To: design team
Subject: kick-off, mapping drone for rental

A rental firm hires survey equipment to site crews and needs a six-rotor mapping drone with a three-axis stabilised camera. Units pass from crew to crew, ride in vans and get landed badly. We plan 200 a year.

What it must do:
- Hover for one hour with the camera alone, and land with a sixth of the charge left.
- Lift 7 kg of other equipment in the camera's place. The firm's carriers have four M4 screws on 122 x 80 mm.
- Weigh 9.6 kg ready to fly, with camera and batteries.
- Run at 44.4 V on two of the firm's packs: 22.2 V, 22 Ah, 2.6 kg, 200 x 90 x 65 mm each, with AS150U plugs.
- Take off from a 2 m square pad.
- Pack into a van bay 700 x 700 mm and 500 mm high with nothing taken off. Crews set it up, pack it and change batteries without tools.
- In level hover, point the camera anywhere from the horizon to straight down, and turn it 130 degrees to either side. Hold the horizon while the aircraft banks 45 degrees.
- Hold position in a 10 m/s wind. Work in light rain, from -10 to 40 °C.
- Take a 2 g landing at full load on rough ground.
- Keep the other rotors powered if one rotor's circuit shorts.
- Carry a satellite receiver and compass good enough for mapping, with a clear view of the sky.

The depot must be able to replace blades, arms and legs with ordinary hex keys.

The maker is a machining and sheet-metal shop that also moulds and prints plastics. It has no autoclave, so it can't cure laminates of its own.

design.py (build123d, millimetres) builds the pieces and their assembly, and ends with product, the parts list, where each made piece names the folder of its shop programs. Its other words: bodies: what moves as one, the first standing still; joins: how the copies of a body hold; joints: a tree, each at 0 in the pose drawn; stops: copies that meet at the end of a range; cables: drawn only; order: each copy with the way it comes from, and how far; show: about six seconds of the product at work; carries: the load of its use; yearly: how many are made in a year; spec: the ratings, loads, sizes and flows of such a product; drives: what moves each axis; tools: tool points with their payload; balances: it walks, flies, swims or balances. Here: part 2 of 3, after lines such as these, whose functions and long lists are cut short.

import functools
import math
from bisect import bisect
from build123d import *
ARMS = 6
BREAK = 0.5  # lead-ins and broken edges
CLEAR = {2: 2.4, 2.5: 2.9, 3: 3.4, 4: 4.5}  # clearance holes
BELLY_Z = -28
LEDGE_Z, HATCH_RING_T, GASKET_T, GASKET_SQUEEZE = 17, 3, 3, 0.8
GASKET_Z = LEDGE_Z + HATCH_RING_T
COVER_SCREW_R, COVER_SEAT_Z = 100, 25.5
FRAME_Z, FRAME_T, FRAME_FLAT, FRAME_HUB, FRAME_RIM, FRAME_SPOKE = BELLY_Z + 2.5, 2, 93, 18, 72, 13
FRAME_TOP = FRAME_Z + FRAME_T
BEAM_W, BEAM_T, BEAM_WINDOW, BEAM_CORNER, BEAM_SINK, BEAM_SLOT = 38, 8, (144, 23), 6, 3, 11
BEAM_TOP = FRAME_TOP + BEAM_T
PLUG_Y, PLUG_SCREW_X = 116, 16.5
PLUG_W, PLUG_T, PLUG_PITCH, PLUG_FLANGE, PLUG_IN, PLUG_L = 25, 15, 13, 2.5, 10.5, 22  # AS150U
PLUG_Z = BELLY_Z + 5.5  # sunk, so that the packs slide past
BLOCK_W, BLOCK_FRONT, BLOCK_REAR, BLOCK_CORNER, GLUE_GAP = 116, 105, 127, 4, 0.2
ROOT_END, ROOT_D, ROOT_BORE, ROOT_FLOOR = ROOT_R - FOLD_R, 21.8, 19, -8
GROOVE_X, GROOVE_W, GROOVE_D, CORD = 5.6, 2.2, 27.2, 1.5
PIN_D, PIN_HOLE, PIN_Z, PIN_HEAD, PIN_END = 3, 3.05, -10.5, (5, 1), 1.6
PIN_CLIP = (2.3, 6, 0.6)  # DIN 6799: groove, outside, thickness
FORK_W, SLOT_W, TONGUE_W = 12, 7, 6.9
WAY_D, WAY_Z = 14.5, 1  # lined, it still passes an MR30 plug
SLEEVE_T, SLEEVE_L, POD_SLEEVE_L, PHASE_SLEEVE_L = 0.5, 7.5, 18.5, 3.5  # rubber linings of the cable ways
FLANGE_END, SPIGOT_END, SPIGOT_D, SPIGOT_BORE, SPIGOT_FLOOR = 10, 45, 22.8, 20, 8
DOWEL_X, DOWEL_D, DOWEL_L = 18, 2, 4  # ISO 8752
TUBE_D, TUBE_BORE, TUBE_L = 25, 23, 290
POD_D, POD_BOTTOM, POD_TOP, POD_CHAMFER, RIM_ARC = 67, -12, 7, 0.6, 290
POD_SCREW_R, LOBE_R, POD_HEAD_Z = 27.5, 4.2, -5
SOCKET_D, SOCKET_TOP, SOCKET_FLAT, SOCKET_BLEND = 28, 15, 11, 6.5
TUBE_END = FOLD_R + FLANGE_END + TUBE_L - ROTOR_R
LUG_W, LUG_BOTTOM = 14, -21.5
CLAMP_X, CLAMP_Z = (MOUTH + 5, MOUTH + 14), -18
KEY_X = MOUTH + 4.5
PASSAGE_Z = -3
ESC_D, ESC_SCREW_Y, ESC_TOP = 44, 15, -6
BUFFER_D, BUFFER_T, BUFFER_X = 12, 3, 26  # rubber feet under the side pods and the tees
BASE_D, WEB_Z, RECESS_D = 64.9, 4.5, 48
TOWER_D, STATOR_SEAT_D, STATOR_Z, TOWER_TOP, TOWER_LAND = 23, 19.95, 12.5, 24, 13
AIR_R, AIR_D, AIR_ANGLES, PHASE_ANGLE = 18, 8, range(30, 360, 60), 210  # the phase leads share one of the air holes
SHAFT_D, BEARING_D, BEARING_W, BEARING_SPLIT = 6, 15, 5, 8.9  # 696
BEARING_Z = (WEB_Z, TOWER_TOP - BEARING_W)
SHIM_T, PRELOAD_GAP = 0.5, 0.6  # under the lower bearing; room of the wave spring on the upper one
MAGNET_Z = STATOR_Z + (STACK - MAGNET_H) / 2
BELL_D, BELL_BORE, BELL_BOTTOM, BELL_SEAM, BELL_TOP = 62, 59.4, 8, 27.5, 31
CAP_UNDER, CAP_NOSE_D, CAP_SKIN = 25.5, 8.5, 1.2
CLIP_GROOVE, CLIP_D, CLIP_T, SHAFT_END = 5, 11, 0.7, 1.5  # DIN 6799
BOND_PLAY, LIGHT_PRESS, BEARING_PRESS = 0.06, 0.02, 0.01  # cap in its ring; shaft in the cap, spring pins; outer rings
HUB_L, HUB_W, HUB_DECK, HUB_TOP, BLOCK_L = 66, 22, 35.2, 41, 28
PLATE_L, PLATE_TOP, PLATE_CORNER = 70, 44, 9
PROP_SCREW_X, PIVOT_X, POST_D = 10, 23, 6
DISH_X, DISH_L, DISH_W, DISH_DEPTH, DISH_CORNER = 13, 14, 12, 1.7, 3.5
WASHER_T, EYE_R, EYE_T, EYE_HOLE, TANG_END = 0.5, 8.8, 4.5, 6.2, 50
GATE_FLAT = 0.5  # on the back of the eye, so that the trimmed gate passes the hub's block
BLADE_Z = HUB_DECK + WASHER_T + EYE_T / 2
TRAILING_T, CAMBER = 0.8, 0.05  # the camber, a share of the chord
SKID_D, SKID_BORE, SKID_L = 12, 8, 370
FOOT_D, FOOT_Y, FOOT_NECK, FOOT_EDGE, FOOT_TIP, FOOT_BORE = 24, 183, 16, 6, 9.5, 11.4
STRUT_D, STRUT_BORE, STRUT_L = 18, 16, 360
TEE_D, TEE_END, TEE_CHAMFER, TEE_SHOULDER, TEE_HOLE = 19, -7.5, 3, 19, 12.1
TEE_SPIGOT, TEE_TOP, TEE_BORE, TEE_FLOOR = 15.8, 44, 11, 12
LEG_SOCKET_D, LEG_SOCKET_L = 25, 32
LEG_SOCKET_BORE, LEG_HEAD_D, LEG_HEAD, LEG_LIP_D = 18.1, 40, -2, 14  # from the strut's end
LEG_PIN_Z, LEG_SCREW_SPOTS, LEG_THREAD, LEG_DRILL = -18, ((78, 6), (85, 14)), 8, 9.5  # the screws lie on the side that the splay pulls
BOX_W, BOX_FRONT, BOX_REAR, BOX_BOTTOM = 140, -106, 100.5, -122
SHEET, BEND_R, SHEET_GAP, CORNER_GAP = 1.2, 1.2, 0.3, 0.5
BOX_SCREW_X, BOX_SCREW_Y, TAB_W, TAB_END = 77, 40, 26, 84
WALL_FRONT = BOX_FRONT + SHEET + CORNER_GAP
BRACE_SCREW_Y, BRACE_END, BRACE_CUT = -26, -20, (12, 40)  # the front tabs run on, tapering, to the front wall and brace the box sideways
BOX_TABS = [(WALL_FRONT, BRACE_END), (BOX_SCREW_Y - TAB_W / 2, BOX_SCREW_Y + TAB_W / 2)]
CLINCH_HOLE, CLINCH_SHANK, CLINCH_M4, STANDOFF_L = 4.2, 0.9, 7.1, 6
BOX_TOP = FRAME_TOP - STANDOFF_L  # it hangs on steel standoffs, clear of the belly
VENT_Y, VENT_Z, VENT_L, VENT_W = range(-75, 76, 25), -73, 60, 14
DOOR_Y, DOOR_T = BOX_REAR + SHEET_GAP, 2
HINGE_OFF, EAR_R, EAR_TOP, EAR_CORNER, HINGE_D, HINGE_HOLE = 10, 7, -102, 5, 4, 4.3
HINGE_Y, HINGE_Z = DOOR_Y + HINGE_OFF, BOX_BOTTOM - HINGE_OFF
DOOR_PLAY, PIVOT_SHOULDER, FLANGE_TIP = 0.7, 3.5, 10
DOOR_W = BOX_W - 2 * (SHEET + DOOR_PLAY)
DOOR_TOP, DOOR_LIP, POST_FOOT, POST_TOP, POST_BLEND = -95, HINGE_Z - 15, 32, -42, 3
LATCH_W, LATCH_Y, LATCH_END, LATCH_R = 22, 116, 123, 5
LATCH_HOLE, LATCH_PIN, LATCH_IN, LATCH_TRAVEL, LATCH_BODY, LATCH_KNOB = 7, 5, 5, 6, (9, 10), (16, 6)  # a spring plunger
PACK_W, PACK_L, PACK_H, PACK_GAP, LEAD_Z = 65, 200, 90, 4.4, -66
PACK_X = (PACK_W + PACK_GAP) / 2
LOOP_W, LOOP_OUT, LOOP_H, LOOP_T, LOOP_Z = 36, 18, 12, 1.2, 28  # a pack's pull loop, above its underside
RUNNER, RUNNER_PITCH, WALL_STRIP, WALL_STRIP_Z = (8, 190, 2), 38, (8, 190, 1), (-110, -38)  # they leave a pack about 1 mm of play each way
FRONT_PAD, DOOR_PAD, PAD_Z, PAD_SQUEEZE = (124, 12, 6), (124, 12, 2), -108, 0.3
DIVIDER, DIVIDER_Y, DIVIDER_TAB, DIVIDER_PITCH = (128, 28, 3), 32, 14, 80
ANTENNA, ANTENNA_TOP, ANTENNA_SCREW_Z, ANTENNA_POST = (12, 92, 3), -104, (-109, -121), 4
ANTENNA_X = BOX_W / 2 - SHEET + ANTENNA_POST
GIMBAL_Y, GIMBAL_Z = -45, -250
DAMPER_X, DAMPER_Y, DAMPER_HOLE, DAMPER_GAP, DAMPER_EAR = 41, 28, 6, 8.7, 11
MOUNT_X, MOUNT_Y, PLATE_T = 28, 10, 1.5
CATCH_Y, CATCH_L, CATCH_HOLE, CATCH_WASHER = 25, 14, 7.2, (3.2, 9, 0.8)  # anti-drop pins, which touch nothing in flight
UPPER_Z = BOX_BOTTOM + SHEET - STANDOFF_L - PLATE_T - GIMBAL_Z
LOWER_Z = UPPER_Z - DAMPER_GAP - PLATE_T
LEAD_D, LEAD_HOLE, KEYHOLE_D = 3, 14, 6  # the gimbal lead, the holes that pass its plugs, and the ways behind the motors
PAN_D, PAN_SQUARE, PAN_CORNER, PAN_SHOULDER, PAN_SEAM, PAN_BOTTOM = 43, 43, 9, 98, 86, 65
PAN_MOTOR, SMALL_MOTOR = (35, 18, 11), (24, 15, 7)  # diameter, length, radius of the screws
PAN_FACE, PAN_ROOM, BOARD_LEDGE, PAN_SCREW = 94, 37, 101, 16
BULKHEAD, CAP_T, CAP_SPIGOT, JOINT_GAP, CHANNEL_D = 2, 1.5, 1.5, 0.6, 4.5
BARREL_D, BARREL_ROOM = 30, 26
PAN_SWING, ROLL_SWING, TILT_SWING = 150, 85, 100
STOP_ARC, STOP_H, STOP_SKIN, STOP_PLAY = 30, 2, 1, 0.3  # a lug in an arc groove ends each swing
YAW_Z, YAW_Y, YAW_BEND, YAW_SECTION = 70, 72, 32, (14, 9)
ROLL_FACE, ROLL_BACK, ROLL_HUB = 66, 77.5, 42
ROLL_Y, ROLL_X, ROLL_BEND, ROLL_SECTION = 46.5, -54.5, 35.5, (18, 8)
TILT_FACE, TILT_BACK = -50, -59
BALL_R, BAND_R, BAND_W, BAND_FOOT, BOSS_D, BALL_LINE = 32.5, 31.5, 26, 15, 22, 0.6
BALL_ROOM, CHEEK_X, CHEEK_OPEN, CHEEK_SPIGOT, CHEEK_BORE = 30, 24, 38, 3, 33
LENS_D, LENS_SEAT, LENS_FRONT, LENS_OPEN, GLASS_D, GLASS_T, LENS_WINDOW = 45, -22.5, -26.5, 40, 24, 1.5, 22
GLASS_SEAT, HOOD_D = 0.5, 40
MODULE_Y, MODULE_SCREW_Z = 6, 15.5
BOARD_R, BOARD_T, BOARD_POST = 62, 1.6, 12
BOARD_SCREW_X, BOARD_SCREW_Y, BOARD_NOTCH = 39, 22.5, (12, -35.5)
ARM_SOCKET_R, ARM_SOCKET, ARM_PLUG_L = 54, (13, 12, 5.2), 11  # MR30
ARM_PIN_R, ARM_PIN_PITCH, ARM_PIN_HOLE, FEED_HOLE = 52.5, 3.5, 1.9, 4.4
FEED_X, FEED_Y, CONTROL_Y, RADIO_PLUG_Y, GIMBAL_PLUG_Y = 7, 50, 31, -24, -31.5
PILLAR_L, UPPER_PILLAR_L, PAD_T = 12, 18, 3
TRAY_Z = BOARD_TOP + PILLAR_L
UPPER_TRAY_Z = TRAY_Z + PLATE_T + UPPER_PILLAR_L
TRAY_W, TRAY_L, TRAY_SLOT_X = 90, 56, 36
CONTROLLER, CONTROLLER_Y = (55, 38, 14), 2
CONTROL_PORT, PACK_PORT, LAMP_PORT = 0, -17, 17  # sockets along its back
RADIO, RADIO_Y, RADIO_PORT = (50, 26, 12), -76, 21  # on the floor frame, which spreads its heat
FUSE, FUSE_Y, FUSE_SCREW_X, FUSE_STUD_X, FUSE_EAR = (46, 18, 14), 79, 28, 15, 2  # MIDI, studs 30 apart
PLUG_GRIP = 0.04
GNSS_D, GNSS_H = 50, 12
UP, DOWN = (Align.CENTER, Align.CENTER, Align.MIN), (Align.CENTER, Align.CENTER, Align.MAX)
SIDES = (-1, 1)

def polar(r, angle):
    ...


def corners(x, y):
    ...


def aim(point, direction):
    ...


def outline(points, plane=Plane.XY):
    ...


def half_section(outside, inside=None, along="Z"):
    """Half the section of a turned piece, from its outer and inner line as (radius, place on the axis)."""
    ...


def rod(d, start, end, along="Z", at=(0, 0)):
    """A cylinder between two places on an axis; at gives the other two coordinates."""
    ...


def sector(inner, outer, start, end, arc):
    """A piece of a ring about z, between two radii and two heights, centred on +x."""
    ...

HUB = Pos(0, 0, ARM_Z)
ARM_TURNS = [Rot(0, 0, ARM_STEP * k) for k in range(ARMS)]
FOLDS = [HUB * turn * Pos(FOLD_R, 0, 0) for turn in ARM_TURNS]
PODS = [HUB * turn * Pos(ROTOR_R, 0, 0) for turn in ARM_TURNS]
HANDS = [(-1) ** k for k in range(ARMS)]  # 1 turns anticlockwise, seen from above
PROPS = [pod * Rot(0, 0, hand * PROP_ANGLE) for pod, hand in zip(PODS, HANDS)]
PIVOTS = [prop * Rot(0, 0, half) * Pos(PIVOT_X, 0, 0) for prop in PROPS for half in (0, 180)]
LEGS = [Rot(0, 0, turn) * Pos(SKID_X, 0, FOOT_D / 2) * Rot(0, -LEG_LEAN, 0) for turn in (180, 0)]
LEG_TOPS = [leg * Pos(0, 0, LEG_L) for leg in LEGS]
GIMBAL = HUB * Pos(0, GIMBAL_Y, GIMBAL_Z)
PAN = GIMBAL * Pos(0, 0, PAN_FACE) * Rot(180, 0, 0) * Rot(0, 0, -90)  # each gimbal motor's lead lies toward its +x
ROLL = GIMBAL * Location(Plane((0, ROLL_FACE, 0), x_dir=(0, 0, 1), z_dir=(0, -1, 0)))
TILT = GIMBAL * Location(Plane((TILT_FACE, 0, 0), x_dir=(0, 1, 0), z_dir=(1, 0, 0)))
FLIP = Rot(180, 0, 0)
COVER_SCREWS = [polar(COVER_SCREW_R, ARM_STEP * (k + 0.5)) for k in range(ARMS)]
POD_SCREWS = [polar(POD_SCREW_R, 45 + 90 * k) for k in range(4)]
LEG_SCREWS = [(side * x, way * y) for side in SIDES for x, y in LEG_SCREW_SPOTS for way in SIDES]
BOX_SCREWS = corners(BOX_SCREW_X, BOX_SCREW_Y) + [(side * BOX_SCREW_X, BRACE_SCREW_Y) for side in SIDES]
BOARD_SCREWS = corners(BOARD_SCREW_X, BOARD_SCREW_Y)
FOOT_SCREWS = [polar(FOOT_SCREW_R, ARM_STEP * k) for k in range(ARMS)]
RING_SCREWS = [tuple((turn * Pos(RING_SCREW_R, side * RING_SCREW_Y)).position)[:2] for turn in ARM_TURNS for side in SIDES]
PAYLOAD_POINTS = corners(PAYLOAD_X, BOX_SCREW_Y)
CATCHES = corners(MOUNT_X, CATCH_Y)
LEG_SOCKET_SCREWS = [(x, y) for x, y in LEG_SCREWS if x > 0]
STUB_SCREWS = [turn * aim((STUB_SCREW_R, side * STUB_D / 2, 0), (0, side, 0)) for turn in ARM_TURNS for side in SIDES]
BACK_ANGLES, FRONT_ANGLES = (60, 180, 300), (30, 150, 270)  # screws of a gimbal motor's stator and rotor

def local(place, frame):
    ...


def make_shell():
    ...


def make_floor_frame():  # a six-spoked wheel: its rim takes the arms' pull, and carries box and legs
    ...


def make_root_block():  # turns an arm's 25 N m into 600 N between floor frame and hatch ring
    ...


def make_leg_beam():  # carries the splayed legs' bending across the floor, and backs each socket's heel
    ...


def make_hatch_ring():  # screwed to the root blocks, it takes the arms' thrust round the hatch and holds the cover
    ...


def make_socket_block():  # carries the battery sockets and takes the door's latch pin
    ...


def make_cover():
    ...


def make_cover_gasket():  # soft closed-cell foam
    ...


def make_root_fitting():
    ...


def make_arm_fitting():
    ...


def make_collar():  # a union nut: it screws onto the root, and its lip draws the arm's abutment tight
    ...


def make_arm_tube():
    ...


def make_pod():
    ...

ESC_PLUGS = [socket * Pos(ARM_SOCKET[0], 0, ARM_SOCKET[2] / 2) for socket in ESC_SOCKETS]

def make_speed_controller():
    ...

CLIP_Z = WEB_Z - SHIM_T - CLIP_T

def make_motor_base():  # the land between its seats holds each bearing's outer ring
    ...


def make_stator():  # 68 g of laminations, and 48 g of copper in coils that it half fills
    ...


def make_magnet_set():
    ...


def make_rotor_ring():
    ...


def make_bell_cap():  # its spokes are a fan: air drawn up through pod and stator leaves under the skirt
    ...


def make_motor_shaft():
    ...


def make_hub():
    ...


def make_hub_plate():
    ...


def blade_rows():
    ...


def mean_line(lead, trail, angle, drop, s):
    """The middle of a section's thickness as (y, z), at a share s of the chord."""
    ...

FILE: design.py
def aerofoil(r, lead, trail, angle, thick, drop):
    """A cambered section with a blunt trailing edge."""
    points = []
    for i in range(-8, 9):
        s = (1 - math.cos(i * math.pi / 8)) / 2
        half = 5 * thick * (0.2969 * s ** 0.5 - 0.126 * s - 0.3516 * s ** 2 + 0.2843 * s ** 3 - 0.1036 * s ** 4) + s * TRAILING_T / 2
        y, z = mean_line(lead, trail, angle, drop, s)
        points.append(Vector(r - PIVOT_X, y, z + math.copysign(half, i)))
    return Wire([Edge.make_spline(points, parameters=list(range(17))), Edge.make_line(points[-1], points[0])])


@functools.cache
def make_blade_ccw():
    with BuildPart() as blade:
        with BuildSketch():
            with Locations(((TANG_END - PIVOT_X - EYE_R) / 2, 0)):
                SlotOverall(TANG_END - PIVOT_X + EYE_R, 2 * EYE_R)
            Circle(EYE_HOLE / 2, mode=Mode.SUBTRACT)
        extrude(amount=EYE_T / 2, both=True)
        split(bisect_by=Plane.YZ.offset(GATE_FLAT - EYE_R))
        add(Solid.make_loft([aerofoil(*row) for row in blade_rows()]))
    return blade.part


def make_blade_cw():
    with BuildPart() as blade:
        add(make_blade_ccw())
        mirror(about=Plane.XZ, mode=Mode.REPLACE)
    return blade.part


# ================================================================ landing gear
FRAME_ON_LEG = local(HUB, LEG_TOPS[1]) * Pos(0, 0, FRAME_Z)  # the floor frame's underside, in the leg socket's coordinates
LEG_HEAD_TOP = 19  # before it is milled to the slant
LEG_SOCKET_OUTSIDE = [(LEG_SOCKET_D / 2 - 1, -LEG_SOCKET_L), (LEG_SOCKET_D / 2, 1 - LEG_SOCKET_L), (LEG_SOCKET_D / 2, LEG_HEAD),
                      (LEG_HEAD_D / 2 - BREAK, LEG_HEAD), (LEG_HEAD_D / 2, LEG_HEAD + BREAK), (LEG_HEAD_D / 2, LEG_HEAD_TOP)]
LEG_SOCKET_INSIDE = [(LEG_SOCKET_BORE / 2 + BREAK, -LEG_SOCKET_L), (LEG_SOCKET_BORE / 2, BREAK - LEG_SOCKET_L), (LEG_SOCKET_BORE / 2, 0), (LEG_LIP_D / 2, 0), (LEG_LIP_D / 2, LEG_HEAD_TOP)]
TEE_OUTSIDE = [(TEE_D / 2 - TEE_CHAMFER, TEE_END), (TEE_D / 2, TEE_END + TEE_CHAMFER), (TEE_D / 2, TEE_SHOULDER), (TEE_SPIGOT / 2, TEE_SHOULDER), (TEE_SPIGOT / 2, TEE_TOP - BREAK), (TEE_SPIGOT / 2 - BREAK, TEE_TOP)]
TEE_INSIDE = [(0, TEE_END), (0, TEE_FLOOR), (TEE_BORE / 2, TEE_FLOOR), (TEE_BORE / 2, TEE_TOP)]


def make_leg_socket():
    with BuildPart() as socket:
        revolve(half_section(LEG_SOCKET_OUTSIDE, LEG_SOCKET_INSIDE), Axis.Z)
        split(bisect_by=Plane(FRAME_ON_LEG), keep=Keep.BOTTOM)
        add([FRAME_ON_LEG * hole for at in LEG_SOCKET_SCREWS for hole in (rod(3, -LEG_THREAD, 0, at=at), rod(2.5, -LEG_DRILL, 0, at=at))], mode=Mode.SUBTRACT)
        add([rod(CLEAR[3], 0, LEG_SOCKET_D, "Y", (0, LEG_PIN_Z)), rod(3, -LEG_SOCKET_D, 0, "Y", (0, LEG_PIN_Z))], mode=Mode.SUBTRACT)
    return socket.part


def make_strut():
    with BuildPart() as strut:
        add(make_ring(STRUT_BORE, STRUT_D, STRUT_L))
        add(rod(CLEAR[3], -STRUT_D, STRUT_D, "Y", (0, STRUT_L + LEG_PIN_Z)), mode=Mode.SUBTRACT)
    return strut.part


def make_skid_tee():
    with BuildPart() as tee:
        revolve(half_section(TEE_OUTSIDE, TEE_INSIDE), Axis.Z)
        add(rod(TEE_HOLE, -TEE_D, TEE_D, "Y"), mode=Mode.SUBTRACT)
    return tee.part


def make_skid_foot():
    """A rubber ball end; its origin is the ball's centre."""
    with BuildPart() as foot:
        Sphere(FOOT_D / 2)
        Cylinder(FOOT_D / 2, FOOT_NECK, align=DOWN)
        fillet(foot.edges().sort_by(Axis.Z)[0], FOOT_EDGE - 1)
        split(bisect_by=Plane.XY.offset(FOOT_TIP), keep=Keep.BOTTOM)
        add(rod(FOOT_BORE, -FOOT_NECK, SKID_L / 2 - FOOT_Y), mode=Mode.SUBTRACT)
    return foot.part


# ================================================================ battery box
OUTER_R = BEND_R + SHEET


def folded(points, plane, radius=BEND_R, thick=SHEET):
    """The section of a strip that runs through these points, the middle of its thickness, with rounded bends."""
    with BuildSketch(plane) as section:
        with BuildLine():
            FilletPolyline(*points, radius=radius + thick / 2)
        trace(line_width=thick)
    return section.sketch


def box_wall():
    """A side wall as (y, z), from bend to bend, with its vents and the ear for door and antenna."""
    low, high = BOX_BOTTOM + OUTER_R, BOX_TOP - OUTER_R - SHEET
    with BuildSketch() as wall:
        Polygon((WALL_FRONT, low + SHEET), (BOX_FRONT + OUTER_R, low + SHEET), (BOX_FRONT + OUTER_R, low), (BOX_REAR, low), (BOX_REAR, low + SHEET), (HINGE_Y - EAR_R, low + SHEET),
                (HINGE_Y - EAR_R, HINGE_Z), (HINGE_Y + EAR_R, HINGE_Z), (HINGE_Y + EAR_R, EAR_TOP), (BOX_REAR, EAR_TOP + EAR_R), (BOX_REAR, high), (WALL_FRONT, high), align=None)
        for start, end in BOX_TABS:
            with Locations(((start + end) / 2, high)):
                Rectangle(end - start, 2 * SHEET)
        with Locations((HINGE_Y, HINGE_Z)):
            Circle(EAR_R)
            Circle(HINGE_HOLE / 2, mode=Mode.SUBTRACT)
        with Locations(*[(y, VENT_Z) for y in VENT_Y]):
            SlotOverall(VENT_L, VENT_W, rotation=90, mode=Mode.SUBTRACT)
        with Locations(*[(HINGE_Y, z) for z in ANTENNA_SCREW_Z]):
            Circle(CLINCH_HOLE / 2, mode=Mode.SUBTRACT)
    return wall.sketch


def floor_holes():
    """For the gimbal and its lead, the payload's hard points and the divider's tabs."""
    with BuildSketch() as holes:
        with Locations((0, GIMBAL_Y)):
            Circle(LEAD_HOLE / 2)
            with Locations(*corners(MOUNT_X, MOUNT_Y)):
                Circle(CLINCH_HOLE / 2)
        with Locations(*PAYLOAD_POINTS):
            Circle(CLINCH_M4 / 2)
        with Locations((0, DIVIDER_Y)), GridLocations(0, DIVIDER_PITCH, 1, 2):
            Rectangle(DIVIDER[2] + GLUE_GAP, DIVIDER_TAB + GLUE_GAP)
    return holes.sketch


def brace_corner(side):
    """What is cut off a front tab's outer corner, as (x, y)."""
    across, along = BRACE_CUT
    return [(side * TAB_END, WALL_FRONT), (side * TAB_END, WALL_FRONT + along), (side * (TAB_END - across), WALL_FRONT)]


def make_battery_box():
    x, z, front = (BOX_W - SHEET) / 2, BOX_BOTTOM + SHEET / 2, BOX_FRONT + SHEET / 2
    rise = BOX_BOTTOM + OUTER_R + SHEET
    with BuildPart() as box:
        extrude(folded([(-x, rise), (-x, z), (x, z), (x, rise)], Plane.XZ.offset(-BOX_REAR)), BOX_REAR - BOX_FRONT - OUTER_R, dir=(0, -1, 0))
        extrude(folded([(0, z), (front, z), (front, rise)], Plane.YZ), BOX_W / 2 - OUTER_R - SHEET, both=True)
        with Locations((0, front, rise)):
            Box(BOX_W, SHEET, BELLY_Z - rise, align=UP)
        for side in SIDES:
            extrude(Plane.YZ.offset(side * x) * box_wall(), SHEET / 2, both=True)
            tab = [(side * x, BOX_TOP - OUTER_R - SHEET), (side * x, BOX_TOP - SHEET / 2), (side * TAB_END, BOX_TOP - SHEET / 2)]
            for start, end in BOX_TABS:
                extrude(folded(tab, Plane.XZ.offset(-start)), end - start, dir=(0, 1, 0))
            extrude(outline(brace_corner(side), Plane.XY.offset(BOX_TOP)), SHEET, dir=(0, 0, -1), mode=Mode.SUBTRACT)
        add([rod(CLEAR[4], BOX_TOP - SHEET, BOX_TOP, at=at) for at in BOX_SCREWS], mode=Mode.SUBTRACT)
        extrude(Plane.XY.offset(BOX_BOTTOM) * floor_holes(), SHEET, mode=Mode.SUBTRACT)
    return box.part


def door_face():
    """A low gate and the post that carries its latch, as (x, z); the packs' loops pass just above the gate, and their leads well above it."""
    gate = DOOR_W / 2 - 2 * DOOR_T
    half = [(gate, DOOR_LIP), (gate, DOOR_TOP), (POST_FOOT / 2, DOOR_TOP), (LATCH_W / 2, POST_TOP)]
    with BuildSketch() as face:
        Polygon(*half, *((-x, z) for x, z in half[::-1]), align=None)
        fillet([v for v in face.vertices() if abs(abs(v.X) - POST_FOOT / 2) < 0.01], POST_BLEND)
    return face.sketch


def door_flange():
    """A side flange as (y, z): it carries the pivot, and stiffens the door down to the lip that stops it."""
    rear = HINGE_Y + EAR_R
    with BuildSketch() as flange:
        Polygon((DOOR_Y, DOOR_LIP), (rear, DOOR_LIP), (rear, HINGE_Z + EAR_R), (DOOR_Y + FLANGE_TIP, DOOR_TOP), (DOOR_Y, DOOR_TOP), align=None)
        fillet(flange.vertices().filter_by_position(Axis.X, DOOR_Y + 1, rear), EAR_CORNER)
    return flange.sketch


def make_battery_door():
    x, y, z = (DOOR_W - DOOR_T) / 2, DOOR_Y + DOOR_T / 2, BELLY_Z - DOOR_T / 2
    with BuildPart() as door:
        extrude(folded([(-x, LATCH_END), (-x, y), (x, y), (x, LATCH_END)], Plane.XY.offset(DOOR_LIP), DOOR_T, DOOR_T), DOOR_TOP - DOOR_LIP, dir=(0, 0, 1))
        extrude(Plane.YZ * door_flange(), BOX_W, both=True, mode=Mode.INTERSECT)
        extrude(Plane.XZ.offset(-y) * door_face(), DOOR_T / 2, both=True)
        extrude(folded([(y, POST_TOP), (y, z), (LATCH_END, z)], Plane.YZ, LATCH_R, DOOR_T), LATCH_W / 2, both=True)
        add([rod(CLINCH_HOLE, -BOX_W, BOX_W, "X", (HINGE_Y, HINGE_Z)), rod(LATCH_HOLE, DOOR_TOP, 0, at=(0, LATCH_Y))], mode=Mode.SUBTRACT)
    return door.part


def make_pad(length, width, thick=PAD_T):
    with BuildPart() as pad:
        with BuildSketch():
            RectangleRounded(length, width, 3)
        extrude(amount=thick)
    return pad.part


def make_front_pad():  # the shut door clamps the packs between the two pads; open, it leaves them free
    return make_pad(*FRONT_PAD)


def make_door_pad():
    return make_pad(*DOOR_PAD)


def make_divider():  # guides the packs and keeps them off the gimbal lead
    length, height, thick = DIVIDER
    with BuildPart() as divider:
        with BuildSketch():
            Rectangle(length, height, align=(Align.CENTER, Align.MIN))
            with GridLocations(DIVIDER_PITCH, 0, 2, 1):
                Rectangle(DIVIDER_TAB, SHEET, align=(Align.CENTER, Align.MAX))
        extrude(amount=thick)
        fillet(divider.edges().filter_by(Axis.Z).group_by(Axis.Y)[-1], height / 2)
    return divider.part


def make_strip(width, length, thick):
    with BuildPart() as strip:
        Box(width, length, thick, align=UP)
        chamfer(strip.edges().filter_by(Axis.X).group_by(Axis.Z)[-1], 0.7 * thick)
    return strip.part


def make_controller_pad():
    return make_pad(*CONTROLLER[:2])


def make_case(length, width, height, edge=2):
    """A bought unit in a plain case, standing on z = 0."""
    with BuildPart() as case:
        Box(length, width, height, align=UP)
        fillet(case.edges().filter_by(Axis.Z), edge)
        chamfer(case.edges().group_by(Axis.Z)[-1], edge / 3)
    return case.part


def make_battery():
    with BuildPart() as pack:
        add(make_case(PACK_W, PACK_L, PACK_H, 4))
        with BuildSketch(Plane((0, PACK_L / 2, LOOP_Z))):
            RectangleRounded(LOOP_W, 2 * LOOP_OUT, 8)
            RectangleRounded(LOOP_W - 2 * LOOP_T, 2 * (LOOP_OUT - LOOP_T), 8 - LOOP_T, mode=Mode.SUBTRACT)
        extrude(amount=LOOP_H)
    return pack.part


def make_antenna():  # it hangs below the box, in sight of the ground; its origin is the middle of its top edge
    width, length, thick = ANTENNA
    with BuildPart() as antenna:
        with BuildSketch():
            RectangleRounded(width, length, 4, align=(Align.CENTER, Align.MAX))
            with Locations(*[(0, z - ANTENNA_TOP) for z in ANTENNA_SCREW_Z]):
                Circle(CLEAR[3] / 2, mode=Mode.SUBTRACT)
        extrude(amount=thick)
    return antenna.part


def make_battery_socket():  # AS150U panel socket
    with BuildPart() as socket:
        add(make_case(PLUG_W, PLUG_T, PLUG_IN, 1))
        with BuildSketch():
            RectangleRounded(2 * PLUG_SCREW_X + 8, PLUG_T + 2.5, 4)
            with GridLocations(2 * PLUG_SCREW_X, 0, 2, 1):
                Circle(1.6, mode=Mode.SUBTRACT)
        extrude(amount=-PLUG_FLANGE)
        extrude(Plane.XY.offset(-PLUG_FLANGE) * keyed(PLUG_W - 2.5, PLUG_T - 2.5), 11, dir=(0, 0, 1), mode=Mode.SUBTRACT)
    return socket.part


def keyed(width, height):
    """Outline of a plug that goes in one way round only."""
    with BuildSketch() as key:
        Rectangle(width, height)
        chamfer(key.vertices().group_by(Axis.X)[-1], height / 4)
    return key.sketch


def make_battery_plug():  # AS150U
    with BuildPart() as plug:
        extrude(keyed(PLUG_W, PLUG_T), -PLUG_L)
        extrude(keyed(PLUG_W - 2.5 + PLUG_GRIP, PLUG_T - 2.5 + PLUG_GRIP), 10)
    return plug.part


# ================================================================ gimbal
def damper_plate(window):
    """Four ears for the dampers on a waisted plate."""
    with BuildSketch() as plate:
        RectangleRounded(2 * (DAMPER_X + DAMPER_EAR), 2 * (DAMPER_Y + DAMPER_EAR), DAMPER_EAR)
        with GridLocations(2 * (DAMPER_X + DAMPER_EAR), 0, 2, 1):
            RectangleRounded(window, 2 * (DAMPER_Y - DAMPER_EAR), 6, mode=Mode.SUBTRACT)
        with Locations(*corners(DAMPER_X, DAMPER_Y)):
            Circle(DAMPER_HOLE / 2, mode=Mode.SUBTRACT)
    return plate.sketch


def make_upper_plate():
    with BuildPart() as plate:
        with BuildSketch():
            add(damper_plate(34))
            RectangleRounded(2 * MOUNT_X - 14, 2 * DAMPER_Y, 8, mode=Mode.SUBTRACT)
            with Locations(*corners(MOUNT_X, MOUNT_Y)):
                Circle(CLEAR[3] / 2, mode=Mode.SUBTRACT)
            with Locations(*CATCHES):
                Circle(CLINCH_HOLE / 2, mode=Mode.SUBTRACT)
        extrude(amount=PLATE_T)
    return plate.part


def make_lower_plate():
    with BuildPart() as plate:
        with BuildSketch():
            add(damper_plate(58))
            Circle(LEAD_HOLE / 2, mode=Mode.SUBTRACT)
            with Locations(*corners(PAN_SCREW, PAN_SCREW)):
                Circle(CLEAR[2] / 2, mode=Mode.SUBTRACT)
            with Locations(*CATCHES):
                Circle(CATCH_HOLE / 2, mode=Mode.SUBTRACT)
        extrude(amount=PLATE_T)
    return plate.part


def make_damper():
    neck, rim, top = DAMPER_HOLE / 2, DAMPER_HOLE / 2 + 1, DAMPER_GAP + PLATE_T
    with BuildPart() as damper:
        with BuildSketch(Plane.XZ):
            with BuildLine():
                Polyline((rim, 0), (neck, 0), (neck, -PLATE_T), (rim, -PLATE_T), (neck, -PLATE_T - 1.5), (1.8, -PLATE_T - 1.5),
                         (1.8, top + 1.5), (neck, top + 1.5), (rim, top), (neck, top), (neck, DAMPER_GAP), (rim, DAMPER_GAP))
                ThreePointArc((rim, DAMPER_GAP), (rim + 2.5, DAMPER_GAP / 2), (rim, 0))
            make_face()
        revolve(axis=Axis.Z)
    return damper.part


def make_gimbal_stator(d, length, screws):
    with BuildPart() as stator:
        add([rod(d, 0, 5), rod(d - 3, 5, length - 4.5)])
        add([rod(7.06, 0, length), *(rod(2, 0, 4, at=polar(screws, a)) for a in BACK_ANGLES)], mode=Mode.SUBTRACT)
    return stator.part


def make_gimbal_rotor(d, length, screws):
    with BuildPart() as rotor:
        add(rod(d, 5.3, length))
        add(rod(d - 2.6, 5.3, length - 4.45), mode=Mode.SUBTRACT)
        add(rod(7, 0.5, length))
        add([rod(5, 0, length), *(rod(2, length - 4, length, at=polar(screws, a)) for a in FRONT_ANGLES)], mode=Mode.SUBTRACT)
    return rotor.part


def stator_holes(place, motor):
    """Through a bulkhead behind a gimbal motor: screws, and a keyhole for the leads."""
    at = local(place, GIMBAL)
    keyhole = Solid.make_box(motor[2] + 3, 4, BULKHEAD, Plane((0, -2, -BULKHEAD)))
    return [at * hole for hole in (keyhole, rod(KEYHOLE_D, -BULKHEAD, 0), *(rod(CLEAR[2], -BULKHEAD, 0, at=polar(motor[2], a)) for a in BACK_ANGLES))]


def rotor_holes(place, motor, head_room):
    """Through the wall in front of a gimbal motor: counterbored screws and the cable way."""
    at, spots = local(place, GIMBAL) * Pos(0, 0, motor[1]), [polar(motor[2], a) for a in FRONT_ANGLES]
    holes = [rod(KEYHOLE_D, 0, 6.5), *(rod(CLEAR[2], 0, BULKHEAD, at=spot) for spot in spots), *(rod(4.4, BULKHEAD, head_room, at=spot) for spot in spots)]
    return [at * hole for hole in holes]


def stop_groove(place, motor, d, rim, swing):
    """In the rim of a barrel of diameter d, which stands so far from its motor's back."""
    return local(place, GIMBAL) * sector(motor[0] / 2, d / 2 - STOP_SKIN, rim - STOP_H - STOP_PLAY, rim, 2 * swing + STOP_ARC)


def stop_lug(place, motor, d, rim):
    """On the piece that the motor turns; it runs in that groove."""
    return local(place, GIMBAL) * sector(motor[0] / 2 + STOP_PLAY, d / 2 - STOP_SKIN - STOP_PLAY, rim - STOP_H, motor[1] + STOP_H, STOP_ARC)


PAN_STOP, ROLL_STOP, TILT_STOP = (PAN, PAN_MOTOR, PAN_D, PAN_FACE - PAN_SEAM - JOINT_GAP), *((place, SMALL_MOTOR, BARREL_D, SMALL_MOTOR[1] - JOINT_GAP) for place in (ROLL, TILT))


def hollow_arm(points, bend, section, across):
    """An arm swept round one bend, and the cable channel inside it."""
    with BuildLine() as line:
        FilletPolyline(*points, radius=bend)
    start = Plane(points[0], x_dir=across, z_dir=Vector(points[1]) - Vector(points[0]))
    with BuildPart() as arm:
        with BuildSketch(start):
            RectangleRounded(*section, 3)
        sweep(path=line.wire())
    with BuildPart() as channel:
        with BuildSketch(start):
            Circle(CHANNEL_D / 2)
        sweep(path=line.wire())
    return arm.part, channel.part


def make_pan_housing():
    with BuildPart() as housing:
        with BuildSketch(Plane.XY.offset(PAN_SHOULDER)):
            RectangleRounded(PAN_SQUARE + 0.5, PAN_SQUARE + 0.5, PAN_CORNER)
        extrude(amount=LOWER_Z - PAN_SHOULDER)
        add(rod(PAN_D, PAN_SEAM + JOINT_GAP, PAN_SHOULDER))
        add([rod(PAN_ROOM, PAN_SEAM, PAN_FACE), rod(PAN_ROOM - 6, PAN_FACE + BULKHEAD, BOARD_LEDGE), rod(PAN_ROOM - 1, BOARD_LEDGE, LOWER_Z)], mode=Mode.SUBTRACT)
        add([*stator_holes(PAN, PAN_MOTOR), stop_groove(*PAN_STOP, PAN_SWING)], mode=Mode.SUBTRACT)
        add([rod(1.7, LOWER_Z - 7, LOWER_Z, at=at) for at in corners(PAN_SCREW, PAN_SCREW)], mode=Mode.SUBTRACT)
    return housing.part


def make_gimbal_controller():
    with BuildPart() as board:
        Cylinder(PAN_ROOM / 2 - 1, 1.2, align=UP)
        Box(10, 6, 4.5, align=UP)
        with PolarLocations(11, 3, 90):
            Box(5, 5, 2.2, align=UP)
    return board.part


def make_yaw_arm():
    rotor_face, front = PAN_FACE - PAN_MOTOR[1], ROLL_FACE - SMALL_MOTOR[1] + JOINT_GAP
    arm, channel = hollow_arm([(0, 10, YAW_Z), (0, YAW_Y, YAW_Z), (0, YAW_Y, 5)], YAW_BEND, YAW_SECTION, (1, 0, 0))
    with BuildPart() as yaw:
        add([rod(PAN_D, PAN_BOTTOM, PAN_SEAM), rod(BARREL_D, front, ROLL_BACK, "Y"), arm])
        add([rod(PAN_ROOM, rotor_face, PAN_SEAM), rod(PAN_ROOM, PAN_BOTTOM, rotor_face - BULKHEAD)], mode=Mode.SUBTRACT)
        add([rod(BARREL_ROOM, front, ROLL_FACE, "Y"), rod(BARREL_ROOM, ROLL_FACE + BULKHEAD, ROLL_BACK, "Y"), channel], mode=Mode.SUBTRACT)
        add([*rotor_holes(PAN, PAN_MOTOR, 4), *stator_holes(ROLL, SMALL_MOTOR), stop_groove(*ROLL_STOP, ROLL_SWING)], mode=Mode.SUBTRACT)
        add(stop_lug(*PAN_STOP))
    return yaw.part


def make_roll_arm():
    rotor_face, front = ROLL_FACE - SMALL_MOTOR[1], TILT_FACE + SMALL_MOTOR[1] - JOINT_GAP
    arm, channel = hollow_arm([(0, ROLL_Y, 0), (ROLL_X, ROLL_Y, 0), (ROLL_X, 5, 0)], ROLL_BEND, ROLL_SECTION, (0, 0, 1))
    with BuildPart() as roll:
        add(rod(BARREL_D, ROLL_HUB, rotor_face, "Y"))
        add(rod(BARREL_D, TILT_BACK, front, "X"))
        chamfer(roll.edges().filter_by(GeomType.CIRCLE).filter_by(lambda e: e.arc_center.Y == ROLL_HUB), 1)
        add(arm)
        add([rod(BARREL_ROOM, TILT_FACE, front, "X"), rod(BARREL_ROOM, TILT_BACK, TILT_FACE - BULKHEAD, "X"), channel], mode=Mode.SUBTRACT)
        add([*rotor_holes(ROLL, SMALL_MOTOR, rotor_face - ROLL_HUB), *stator_holes(TILT, SMALL_MOTOR), stop_groove(*TILT_STOP, TILT_SWING)], mode=Mode.SUBTRACT)
        add(stop_lug(*ROLL_STOP))
    return roll.part


def make_end_cap(d, room):
    """Closes a motor's cable chamber; its seat is z = 0."""
    with BuildPart() as cap:
        Cylinder(d / 2, CAP_T, align=UP)
        fillet(cap.edges().sort_by(Axis.Z)[-1], CAP_T - 0.3)
        add(make_ring(room - 2.6, room - 0.2, CAP_SPIGOT).moved(Pos(0, 0, -CAP_SPIGOT)))
    return cap.part


def make_pan_cap():
    return make_end_cap(PAN_D, PAN_ROOM)


def make_motor_cap():
    return make_end_cap(BARREL_D, BARREL_ROOM)


def make_camera_shell():
    foot = math.sqrt(BALL_R ** 2 - BAND_FOOT ** 2)
    with BuildPart() as room:
        Sphere(BALL_ROOM, rotation=(0, 90, 0))
        add([rod(6, MODULE_Y, BALL_R, "Y", (0, side * MODULE_SCREW_Z)) for side in SIDES], mode=Mode.SUBTRACT)
        add(rod(LENS_D + 10, LENS_SEAT - BALL_R, LENS_SEAT + 4, "Y"), mode=Mode.SUBTRACT)
    with BuildPart() as ball:
        with BuildSketch():
            with BuildLine():
                Polyline((-BALL_R, 0), (BALL_R, 0))
                RadiusArc((BALL_R, 0), (BAND_FOOT, foot), -BALL_R)
                Polyline((BAND_FOOT, foot), (BAND_W / 2, BAND_R), (-BAND_W / 2, BAND_R), (-BAND_FOOT, foot))
                RadiusArc((-BAND_FOOT, foot), (-BALL_R, 0), -BALL_R)
            make_face()
        revolve(axis=Axis.X)
        add([rod(BOSS_D, TILT_FACE + SMALL_MOTOR[1], -BAND_FOOT, "X"), rod(LENS_D - 0.5, LENS_SEAT, 0, "Y")])
        add([stop_lug(*TILT_STOP), local(TILT, GIMBAL) * sector(BOSS_D / 2 - 1, BARREL_ROOM / 2, SMALL_MOTOR[1], SMALL_MOTOR[1] + STOP_H, STOP_ARC)])
        seam = math.sqrt(BALL_R ** 2 - CHEEK_X ** 2) - BALL_LINE  # a line opposite the cheek's seam
        revolve(half_section([(BALL_R, -CHEEK_X - BALL_LINE), (BALL_R, -CHEEK_X)], [(seam - BALL_LINE, -CHEEK_X - BALL_LINE), (seam, -CHEEK_X)], "X"), Axis.X, mode=Mode.SUBTRACT)
        add([rod(3 * BALL_R, LENS_SEAT - BALL_R, LENS_SEAT, "Y"), rod(3 * BALL_R, CHEEK_X, 2 * BALL_R, "X")], mode=Mode.SUBTRACT)
        add([room.part, rod(LENS_OPEN, LENS_SEAT, LENS_SEAT + 8, "Y"), rod(CHEEK_OPEN, CHEEK_X - 3, CHEEK_X, "X")], mode=Mode.SUBTRACT)
        add(rotor_holes(TILT, SMALL_MOTOR, 10), mode=Mode.SUBTRACT)
        add([rod(1.7, MODULE_Y, MODULE_Y + 7, "Y", (0, side * MODULE_SCREW_Z)) for side in SIDES], mode=Mode.SUBTRACT)
    return ball.part


CHEEK_R = CHEEK_OPEN / 2 - 0.2
CHEEK_OUTSIDE = [(CHEEK_R - BREAK, CHEEK_X - CHEEK_SPIGOT), (CHEEK_R, CHEEK_X - CHEEK_SPIGOT + BREAK), (CHEEK_R, CHEEK_X)]


def make_camera_cheek():  # brass: it balances the tilt motor about the roll axis
    with BuildPart() as cheek:
        Sphere(BALL_R)
        split(bisect_by=Plane.XY.offset(CHEEK_X))
        revolve(half_section(CHEEK_OUTSIDE), Axis.Z)
        add(rod(CHEEK_BORE, 0, CHEEK_X), mode=Mode.SUBTRACT)
    return cheek.part


LENS_RING_H = LENS_SEAT - LENS_FRONT
LENS_OUTSIDE = [(LENS_OPEN / 2 - BREAK, -2.5), (LENS_OPEN / 2 - 0.1, -2), (LENS_OPEN / 2 - 0.1, 0), (LENS_D / 2, 0), (LENS_D / 2, LENS_RING_H - 1), (LENS_D / 2 - 1, LENS_RING_H)]
LENS_INSIDE = [(LENS_WINDOW / 2, -2.5), (LENS_WINDOW / 2, GLASS_SEAT), (GLASS_D / 2 + 0.25, GLASS_SEAT), (GLASS_D / 2 + 0.25, GLASS_SEAT + GLASS_T), (GLASS_D / 2 + 2, GLASS_SEAT + GLASS_T),
               (GLASS_D / 2 + 2, GLASS_SEAT + GLASS_T + BREAK), (HOOD_D / 2, LENS_RING_H - 0.8), (HOOD_D / 2, LENS_RING_H)]


def make_lens_ring():
    with BuildPart() as ring:
        revolve(half_section(LENS_OUTSIDE, LENS_INSIDE), Axis.Z)
    return ring.part


def make_glass():
    with BuildPart() as glass:
        Cylinder(GLASS_D / 2, GLASS_T, align=UP)
    return glass.part

def make_camera_module():
    """Along z from the back of its flange to the lens."""
    reach = MODULE_Y - LENS_SEAT
    with BuildPart() as module:
        add([rod(LENS_OPEN - 2, 0, 2), rod(24, 2, 14), rod(LENS_WINDOW - 1, 14, reach)])
        Box(22, 22, 6, align=DOWN)
        add([rod(LENS_WINDOW - 5, reach - 2, reach), *(rod(CLEAR[2], 0, 2, at=(0, side * MODULE_SCREW_Z)) for side in SIDES)], mode=Mode.SUBTRACT)
        with Locations((0, 0, reach - 8)):
            Sphere(8)
    return module.part


# ================================================================ avionics
def board_outline():
    with BuildSketch() as board:
        Circle(BOARD_R)
        with Locations((0, BOARD_NOTCH[1])):
            RectangleRounded(BOARD_NOTCH[0], BOARD_R, 2, align=(Align.CENTER, Align.MAX), mode=Mode.SUBTRACT)
    return board.sketch


def make_power_board():
    with BuildPart() as board:
        with BuildSketch():
            add(board_outline())
            with Locations(*BOARD_SCREWS):
                Circle(1.6, mode=Mode.SUBTRACT)
            with Locations((0, FEED_Y)), GridLocations(2 * FEED_X, 0, 2, 1):
                Circle(FEED_HOLE / 2, mode=Mode.SUBTRACT)
            with PolarLocations(ARM_PIN_R, ARMS), GridLocations(0, ARM_PIN_PITCH, 1, 3):
                Circle(ARM_PIN_HOLE / 2, mode=Mode.SUBTRACT)
        extrude(amount=BOARD_T)
    return board.part


def make_arm_socket():  # MR30
    length, width, height = ARM_SOCKET
    with BuildPart() as socket:
        Box(length, width, height, align=(Align.MIN, Align.CENTER, Align.MIN))
        extrude(Plane.YZ.offset(length) * Pos(0, height / 2) * keyed(width - 1.6, height - 1.6), 7, dir=(-1, 0, 0), mode=Mode.SUBTRACT)
    return socket.part


def make_arm_plug():  # MR30
    _, width, height = ARM_SOCKET
    with BuildPart() as plug:
        extrude(Plane.YZ * keyed(width, height), ARM_PLUG_L, dir=(1, 0, 0))
        extrude(Plane.YZ * keyed(width - 1.6 + PLUG_GRIP, height - 1.6 + PLUG_GRIP), 6.5, dir=(-1, 0, 0))
    return plug.part


def make_tray():  # one carries the flight controller, one the receiver
    with BuildPart() as tray:
        with BuildSketch():
            RectangleRounded(TRAY_W, TRAY_L, 6)
            with Locations(*BOARD_SCREWS):
                Circle(CLEAR[3] / 2, mode=Mode.SUBTRACT)
            with GridLocations(0, TRAY_L, 1, 2):
                RectangleRounded(24, 14, 2, mode=Mode.SUBTRACT)
            with GridLocations(2 * TRAY_SLOT_X, 0, 2, 1):
                SlotOverall(30, 8, rotation=90, mode=Mode.SUBTRACT)
        extrude(amount=PLATE_T)
    return tray.part


def make_flight_controller():
    length, width, height = CONTROLLER
    with BuildPart() as unit:
        add(make_case(*CONTROLLER, 4))
        with Locations(*[(x, width / 2, height / 2) for x in (CONTROL_PORT, PACK_PORT, LAMP_PORT)], (length / 2, 0, height / 2)):
            Box(10, 10, 4.5, mode=Mode.SUBTRACT)  # keyed sockets
    return unit.part


def make_radio():
    with BuildPart() as unit:
        add(make_case(*RADIO))
        with Locations((0, 0, RADIO[2])), GridLocations(5, 0, 8, 1):
            Box(2.5, RADIO[1], 5, mode=Mode.SUBTRACT)
    return unit.part


def make_fuse_holder():
    with BuildPart() as holder:
        add(make_case(*FUSE))
        with BuildSketch():
            SlotOverall(2 * FUSE_SCREW_X + 8, 10)
            with GridLocations(2 * FUSE_SCREW_X, 0, 2, 1):
                Circle(CLEAR[3] / 2, mode=Mode.SUBTRACT)
        extrude(amount=FUSE_EAR)
    return holder.part


def make_receiver():
    with BuildPart() as puck:
        Cylinder(GNSS_D / 2, GNSS_H, align=UP)
        chamfer(puck.edges().sort_by(Axis.Z)[-1], 4)
        with Locations((GNSS_D / 2, 0, GNSS_H / 3)):
            Box(10, 10, 4.5, mode=Mode.SUBTRACT)  # keyed socket
    return puck.part


# ================================================================ standard parts
def make_ring(bore, d, height):
    with BuildPart() as ring:
        Cylinder(d / 2, height, align=UP)
        Cylinder(bore / 2, height, align=UP, mode=Mode.SUBTRACT)
    return ring.part


def make_screw(kind, d, length):
    """Cap (ISO 4762), button (ISO 7380), countersunk (ISO 10642), tapping, knurled or shoulder screw."""
    head, height = {("cap", 2): (3.8, 2), ("cap", 3): (5.5, 3), ("button", 2.5): (4.7, 1.4), ("button", 3): (5.7, 1.65), ("button", 4): (7.6, 2.2), ("sunk", 3): (6.72, 0),
                    ("tapping", 2.2): (4.2, 1.8), ("tapping", 2.9): (5.5, 2.4), ("knurled", 3): (12, 6), ("shoulder", 3): (7, PIVOT_SHOULDER + 2)}[kind, d]
    r, h = d / 2, head / 2
    upper = {"cap": [(r, 0), (h, 0), (h, 0.9 * height), (0.92 * h, height)],
             "button": [(r, 0), (h, 0), (h, 0.15 * height), (0.8 * h, 0.6 * height), (0.5 * h, height)],
             "tapping": [(r, 0), (h, 0), (h, 0.5 * height), (0.66 * h, height)],
             "sunk": [(r, r - h), (h, 0)],
             "knurled": [(r, 0), (d, 0), (d, height - d), (h, height - d), (h, height - BREAK), (h - BREAK, height)],
             "shoulder": [(r, 0), (HINGE_D / 2, 0), (HINGE_D / 2, height - 2), (h, height - 2), (h, height)]}[kind]
    with BuildPart() as screw:
        revolve(half_section([(0.76 * r, -length), (r, 0.24 * r - length), *upper]), Axis.Z)
        if kind != "knurled":
            with BuildSketch(Plane.XY.offset(height)):
                RegularPolygon(d * (0.4 if kind == "cap" else 0.3), 6, major_radius=False)
            extrude(amount=-0.55 * (height or h - r), mode=Mode.SUBTRACT)
    return screw.part


def make_hinge_pin():
    """Along z from under its head."""
    groove, outside, thick = PIN_CLIP
    with BuildPart() as pin:
        add([rod(PIN_HEAD[0], -PIN_HEAD[1], 0), rod(PIN_D, 0, FORK_W + PIN_END)])
        chamfer(pin.edges().sort_by(Axis.Z)[-1], PIN_D / 10)
        with Locations((0, 0, FORK_W)):
            add(make_ring(groove, outside, thick + 0.05), mode=Mode.SUBTRACT)
    return pin.part


def make_latch_pin():
    with BuildPart() as pin:
        add([rod(LATCH_PIN, -DOOR_T - LATCH_IN, 0), rod(3, 0, LATCH_BODY[1]), rod(LATCH_KNOB[0], LATCH_BODY[1], LATCH_BODY[1] + LATCH_KNOB[1])])
        chamfer([pin.edges().sort_by(Axis.Z)[k] for k in (0, -1)], 2 * BREAK)
    return pin.part


def make_latch_body():
    d, length = LATCH_BODY
    with BuildPart() as body:
        add([rod(LATCH_HOLE + LIGHT_PRESS, -DOOR_T, 0), rod(d, 0, length)])
        add([rod(LATCH_PIN + 0.1, -DOOR_T, LATCH_TRAVEL), rod(3.1, 0, length)], mode=Mode.SUBTRACT)
    return body.part


def make_buffer():
    with BuildPart() as buffer:
        revolve(half_section([(0.42 * BUFFER_D, -BUFFER_T), (BUFFER_D / 2, 0)]), Axis.Z)
    return buffer.part


def make_clinch_nut():
    with BuildPart() as nut:
        add([rod(6.3, 0, 1.5), rod(CLINCH_HOLE, -CLINCH_SHANK, 0)])
        add(rod(3, -1, 1.5), mode=Mode.SUBTRACT)
    return nut.part


def make_pillar(length):
    with BuildPart() as pillar:
        with BuildSketch():
            RegularPolygon(2.75, 6, major_radius=False)
        extrude(amount=length)
        add(rod(3, -6, 0))
        add(rod(3, length - 7, length), mode=Mode.SUBTRACT)
    return pillar.part


def make_clip(groove, outside, thick):
    with BuildPart() as clip:
        with BuildSketch():
            Circle(outside / 2)
            Circle(groove / 2, mode=Mode.SUBTRACT)
            Trapezoid(1.2 * groove, 0.55 * outside, 82, align=(Align.CENTER, Align.MAX), rotation=90, mode=Mode.SUBTRACT)
        extrude(amount=thick)
    return clip.part


def make_o_ring():
    with BuildPart() as ring:
        Torus((GROOVE_D + CORD) / 2, CORD / 2)
    return ring.part


def make_grommet():
    with BuildPart() as grommet:
        add([rod(LEAD_HOLE + 3, -1, 0), rod(LEAD_HOLE, 0, SHEET), rod(LEAD_HOLE + 3, SHEET, SHEET + 0.8)])
        add(rod(LEAD_D + 0.1, -1, SHEET + 1), mode=Mode.SUBTRACT)
    return grommet.part


def make_bung(hole, lead):  # flush below, where the packs slide past
    with BuildPart() as bung:
        add([rod(hole + 0.6, BELLY_Z, FRAME_TOP), rod(hole + 4, FRAME_TOP, FRAME_TOP + 1.5)])
        add(rod(lead + 0.1, BELLY_Z, FRAME_TOP + 1.5), mode=Mode.SUBTRACT)
    return bung.part


def make_sleeve(hole, length):
    return make_ring(hole - 2 * SLEEVE_T, hole - 0.1, length)


def make_lamp():
    with BuildPart() as lamp:
        Cylinder(2.5, 8.6, align=UP)
        fillet(lamp.edges().sort_by(Axis.Z)[-1], 2.4)
        Cylinder(2.9, 1, align=UP)
        Box(3, 0.5, 4, align=DOWN)
    return lamp.part


def motor_screws(place, motor):
    """Where the three screws of a gimbal motor's stator stand, then those of its rotor."""
    return ([place * Pos(*polar(motor[2], a), -BULKHEAD) * FLIP for a in BACK_ANGLES] +
            [place * Pos(*polar(motor[2], a), motor[1] + BULKHEAD) for a in FRONT_ANGLES])


ALONG_X, ALONG_Y = Rot(0, 90, 0), Rot(-90, 0, 0)
BLADE_TOP = BLADE_Z + EYE_T / 2
TRAY_TOP = TRAY_Z + PLATE_T
UPPER_TRAY_TOP = UPPER_TRAY_Z + PLATE_T
FLOOR_TOP = BOX_BOTTOM + SHEET
PACK_Z = FLOOR_TOP + RUNNER[2]
HINGE_PINS = [fold * Pos(0, -FORK_W / 2, PIN_Z) * ALONG_Y for fold in FOLDS]
ANTENNAS = [HUB * Location(Plane((side * ANTENNA_X, HINGE_Y, ANTENNA_TOP), (0, side, 0), (side, 0, 0))) for side in SIDES]
ANTENNA_HOLES = [antenna * Pos(0, z - ANTENNA_TOP, 0) for antenna in ANTENNAS for z in ANTENNA_SCREW_Z]
CATCH_END = UPPER_Z + PLATE_T - CATCH_L
LENS = GIMBAL * aim((0, LENS_SEAT, 0), (0, -1, 0))
MODULE = GIMBAL * Pos(0, MODULE_Y, 0) * Rot(90, 0, 0)
BATTERY_PLUGS = [HUB * Pos(side * PACK_X, PLUG_Y, PLUG_Z) for side in SIDES]
DOOR_PINS = [HUB * aim((side * DOOR_W / 2, HINGE_Y, HINGE_Z), (side, 0, 0)) for side in SIDES]
LEG_PINS = [top * Pos(0, LEG_SOCKET_D / 2, LEG_PIN_Z) * ALONG_Y for top in LEG_TOPS]
LATCH = HUB * Pos(0, LATCH_Y, BELLY_Z - DOOR_T) * FLIP
GIMBAL_SCREWS = motor_screws(PAN, PAN_MOTOR) + motor_screws(ROLL, SMALL_MOTOR) + motor_screws(TILT, SMALL_MOTOR)


def at(places, piece):
    return [place * piece for place in places]


if __name__ == "__main__":
    tapper, short_button = make_screw("tapping", 2.2, 6.5), make_screw("button", 3, 6)
    assembly = Compound(children=[
        HUB * make_shell(),  # Shell-1
        HUB * make_floor_frame(),  # Floor frame-1
        HUB * Pos(0, 0, FRAME_TOP) * make_leg_beam(),  # Leg beam-1
        *at([HUB * turn for turn in ARM_TURNS], make_root_block()),  # Root block
        *at([HUB * Pos(*xy, FRAME_Z) * FLIP for xy in FOOT_SCREWS], make_screw("button", 4, 10)),  # Foot screw
        HUB * Pos(0, 0, LEDGE_Z) * make_hatch_ring(),  # Hatch ring-1
        *at([HUB * Pos(*xy, GASKET_Z - 0.04) for xy in RING_SCREWS], make_screw("sunk", 3, 8)),  # Ring screw
        HUB * make_socket_block(),  # Socket block-1
        HUB * make_cover(),  # Cover-1
        HUB * Pos(0, 0, GASKET_Z) * make_cover_gasket(),  # Cover gasket-1
        *at([HUB * Pos(*xy, COVER_SEAT_Z) for xy in COVER_SCREWS], make_screw("button", 2.5, 8)),  # Cover screw
        *at([HUB * Pos(*xy, FRAME_Z) for xy in BOARD_SCREWS], make_ring(3, CLINCH_HOLE, BOARD_POST)),  # Board standoff
        *at([HUB * Pos(*xy, FRAME_TOP) * FLIP for xy in BOX_SCREWS], make_ring(4, CLINCH_M4, STANDOFF_L)),  # Box standoff
        # arms
        *at(FOLDS, make_root_fitting()),  # Root fitting
        *at([HUB * place for place in STUB_SCREWS], make_screw("button", 2.5, 5)),  # Stub screw
        *at(FOLDS, make_arm_fitting()),  # Arm fitting
        *at(HINGE_PINS, make_hinge_pin()),  # Hinge pin
        *at([pin * Pos(0, 0, FORK_W) * Rot(0, 0, 90) for pin in HINGE_PINS], make_clip(*PIN_CLIP)),  # Pin clip
        *at([fold * Pos(GROOVE_X + GROOVE_W / 2, 0, 0) * ALONG_X for fold in FOLDS], make_o_ring()),  # Collar seal
        *at(FOLDS, make_collar()),  # Collar
        *at([fold * Pos(FLANGE_END, 0, 0) for fold in FOLDS], make_arm_tube()),  # Arm tube
        *at([fold * Pos(DOWEL_X, 0, 0.1 - TUBE_D / 2) for fold in FOLDS], make_ring(0.6 * DOWEL_D, DOWEL_D + LIGHT_PRESS, DOWEL_L)),  # Tube pin
        *at([fold * Pos(ROOT_END, 0, 0) * ALONG_X for fold in FOLDS], make_sleeve(ROOT_BORE, SLEEVE_L)),  # Root sleeve
        *at([fold * Pos(x, 0, WAY_Z) * ALONG_X for fold in FOLDS for x in (ROOT_FLOOR, SPIGOT_FLOOR - SLEEVE_L)], make_sleeve(WAY_D, SLEEVE_L)),  # Fold sleeve
        *at([pod * Pos(TUBE_END, 0, PASSAGE_Z) * ALONG_X for pod in PODS], make_sleeve(WAY_D, POD_SLEEVE_L)),  # Pod sleeve
        *at(PODS, make_pod()),  # Pod
        *at([pod * Pos(x, LUG_W / 2, CLAMP_Z) * ALONG_Y for pod in PODS for x in CLAMP_X], make_screw("cap", 3, 14)),  # Clamp screw
        *at([pod * Pos(KEY_X, 0, SOCKET_TOP) for pod in PODS], make_screw("button", 2.5, 4)),  # Locating screw
        *at(PODS, make_speed_controller()),  # Speed controller
        *at([pod * Pos(0, side * ESC_SCREW_Y, POD_BOTTOM) * FLIP for pod in PODS for side in SIDES], make_screw("button", 2.5, 4)),  # Controller screw
        *at([pod * ESC_PLUGS[0] for pod in PODS], make_arm_plug()),  # Pod plug
        *at([pod * ESC_PLUGS[1] for pod in PODS], make_arm_plug()),  # Phase plug
        *at([pod * Pos(BUFFER_X, 0, POD_BOTTOM) for pod in PODS[::3]], make_buffer()),  # Pod buffer
        # motors
        *at(PODS, make_motor_base()),  # Motor base
        *at([pod * Pos(*polar(AIR_R, PHASE_ANGLE), WEB_Z - BREAK) for pod in PODS], make_sleeve(AIR_D, PHASE_SLEEVE_L)),  # Phase sleeve
        *at([pod * Pos(*xy, POD_HEAD_Z) * FLIP for pod in PODS for xy in POD_SCREWS], make_screw("cap", 3, 12)),  # Motor screw
        *at([pod * Pos(0, 0, z) for pod in PODS for z in BEARING_Z], make_ring(BEARING_SPLIT + 0.05, BEARING_D, BEARING_W)),  # Bearing outer ring
        *at([pod * Pos(0, 0, z) for pod in PODS for z in BEARING_Z], make_ring(SHAFT_D, BEARING_SPLIT, BEARING_W)),  # Bearing inner ring
        *at([pod * Pos(0, 0, STATOR_Z) for pod in PODS], make_stator()),  # Stator
        *at([prop * Pos(0, 0, MAGNET_Z) for prop in PROPS], make_magnet_set()),  # Magnet set
        *at(PROPS, make_rotor_ring()),  # Rotor ring
        *at(PROPS, make_bell_cap()),  # Bell cap
        *at(PROPS, make_motor_shaft()),  # Motor shaft
        *at([prop * Pos(0, 0, WEB_Z - SHIM_T) for prop in PROPS], make_ring(SHAFT_D + 0.1, CAP_NOSE_D, SHIM_T)),  # Shaft shim
        *at([prop * Pos(0, 0, CLIP_Z) for prop in PROPS], make_clip(CLIP_GROOVE, CLIP_D, CLIP_T)),  # Shaft clip
        *at([prop * Pos(0, 0, TOWER_TOP) for prop in PROPS], make_ring(SHAFT_D + 0.1, CAP_NOSE_D, PRELOAD_GAP)),  # Preload spring
        # propellers
        *at(PROPS, make_hub()),  # Hub
        *at(PROPS, make_hub_plate()),  # Hub plate
        *at([pivot * Pos(0, 0, BLADE_Z) for i, pivot in enumerate(PIVOTS) if HANDS[i // 2] > 0], make_blade_ccw()),  # Blade CCW
        *at([pivot * Pos(0, 0, BLADE_Z) for i, pivot in enumerate(PIVOTS) if HANDS[i // 2] < 0], make_blade_cw()),  # Blade CW
        *at([pivot * Pos(0, 0, HUB_DECK) for pivot in PIVOTS], make_ring(EYE_HOLE, 16, WASHER_T)),  # Blade washer
        *at([pivot * Pos(0, 0, BLADE_TOP) for pivot in PIVOTS], make_ring(6.4, 12, HUB_TOP - BLADE_TOP)),  # Wave spring
        *at([pivot * Pos(0, 0, BELL_TOP + 0.04) * FLIP for pivot in PIVOTS], make_screw("sunk", 3, 8)),  # Pivot screw
        *at([prop * Pos(side * PROP_SCREW_X, 0, PLATE_TOP - DISH_DEPTH) for prop in PROPS for side in SIDES], make_screw("button", 3, 16)),  # Propeller screw
        # landing gear
        *at(LEG_TOPS, make_leg_socket()),  # Leg socket
        *at([HUB * Pos(*xy, BEAM_TOP - BEAM_SINK) for xy in LEG_SCREWS], make_screw("cap", 3, 14)),  # Socket screw
        *at(LEG_PINS, make_screw("knurled", 3, 25)),  # Leg thumb screw
        *at([leg * Pos(0, 0, TEE_SHOULDER) for leg in LEGS], make_strut()),  # Strut
        *at(LEGS, make_skid_tee()),  # Skid tee
        *at([leg * Pos(0, 0, TEE_END) for leg in LEGS], make_buffer()),  # Tee buffer
        *at([leg * Pos(0, -SKID_L / 2, 0) * ALONG_Y for leg in LEGS], make_ring(SKID_BORE, SKID_D, SKID_L)),  # Skid
        *at([leg * aim((0, side * FOOT_Y, 0), (0, side, 0)) for leg in LEGS for side in SIDES], make_skid_foot()),  # Skid foot
        # battery box
        HUB * make_battery_box(),  # Battery box-1
        *at([HUB * Pos(*xy, BOX_TOP - SHEET) * FLIP for xy in BOX_SCREWS], make_screw("button", 4, 8)),  # Box screw
        *at([HUB * Pos(*xy, FLOOR_TOP) * FLIP for xy in PAYLOAD_POINTS], make_ring(4, CLINCH_M4, STANDOFF_L)),  # Payload standoff
        HUB * make_battery_door(),  # Battery door-1
        *at([pin * Pos(0, 0, -DOOR_T) * FLIP for pin in DOOR_PINS], make_clinch_nut()),  # Door nut
        *at([pin * Pos(0, 0, CLINCH_SHANK - DOOR_T) for pin in DOOR_PINS], make_screw("shoulder", 3, 4)),  # Door pivot
        LATCH * make_latch_body(),  # Latch body-1
        LATCH * make_latch_pin(),  # Latch pin-1
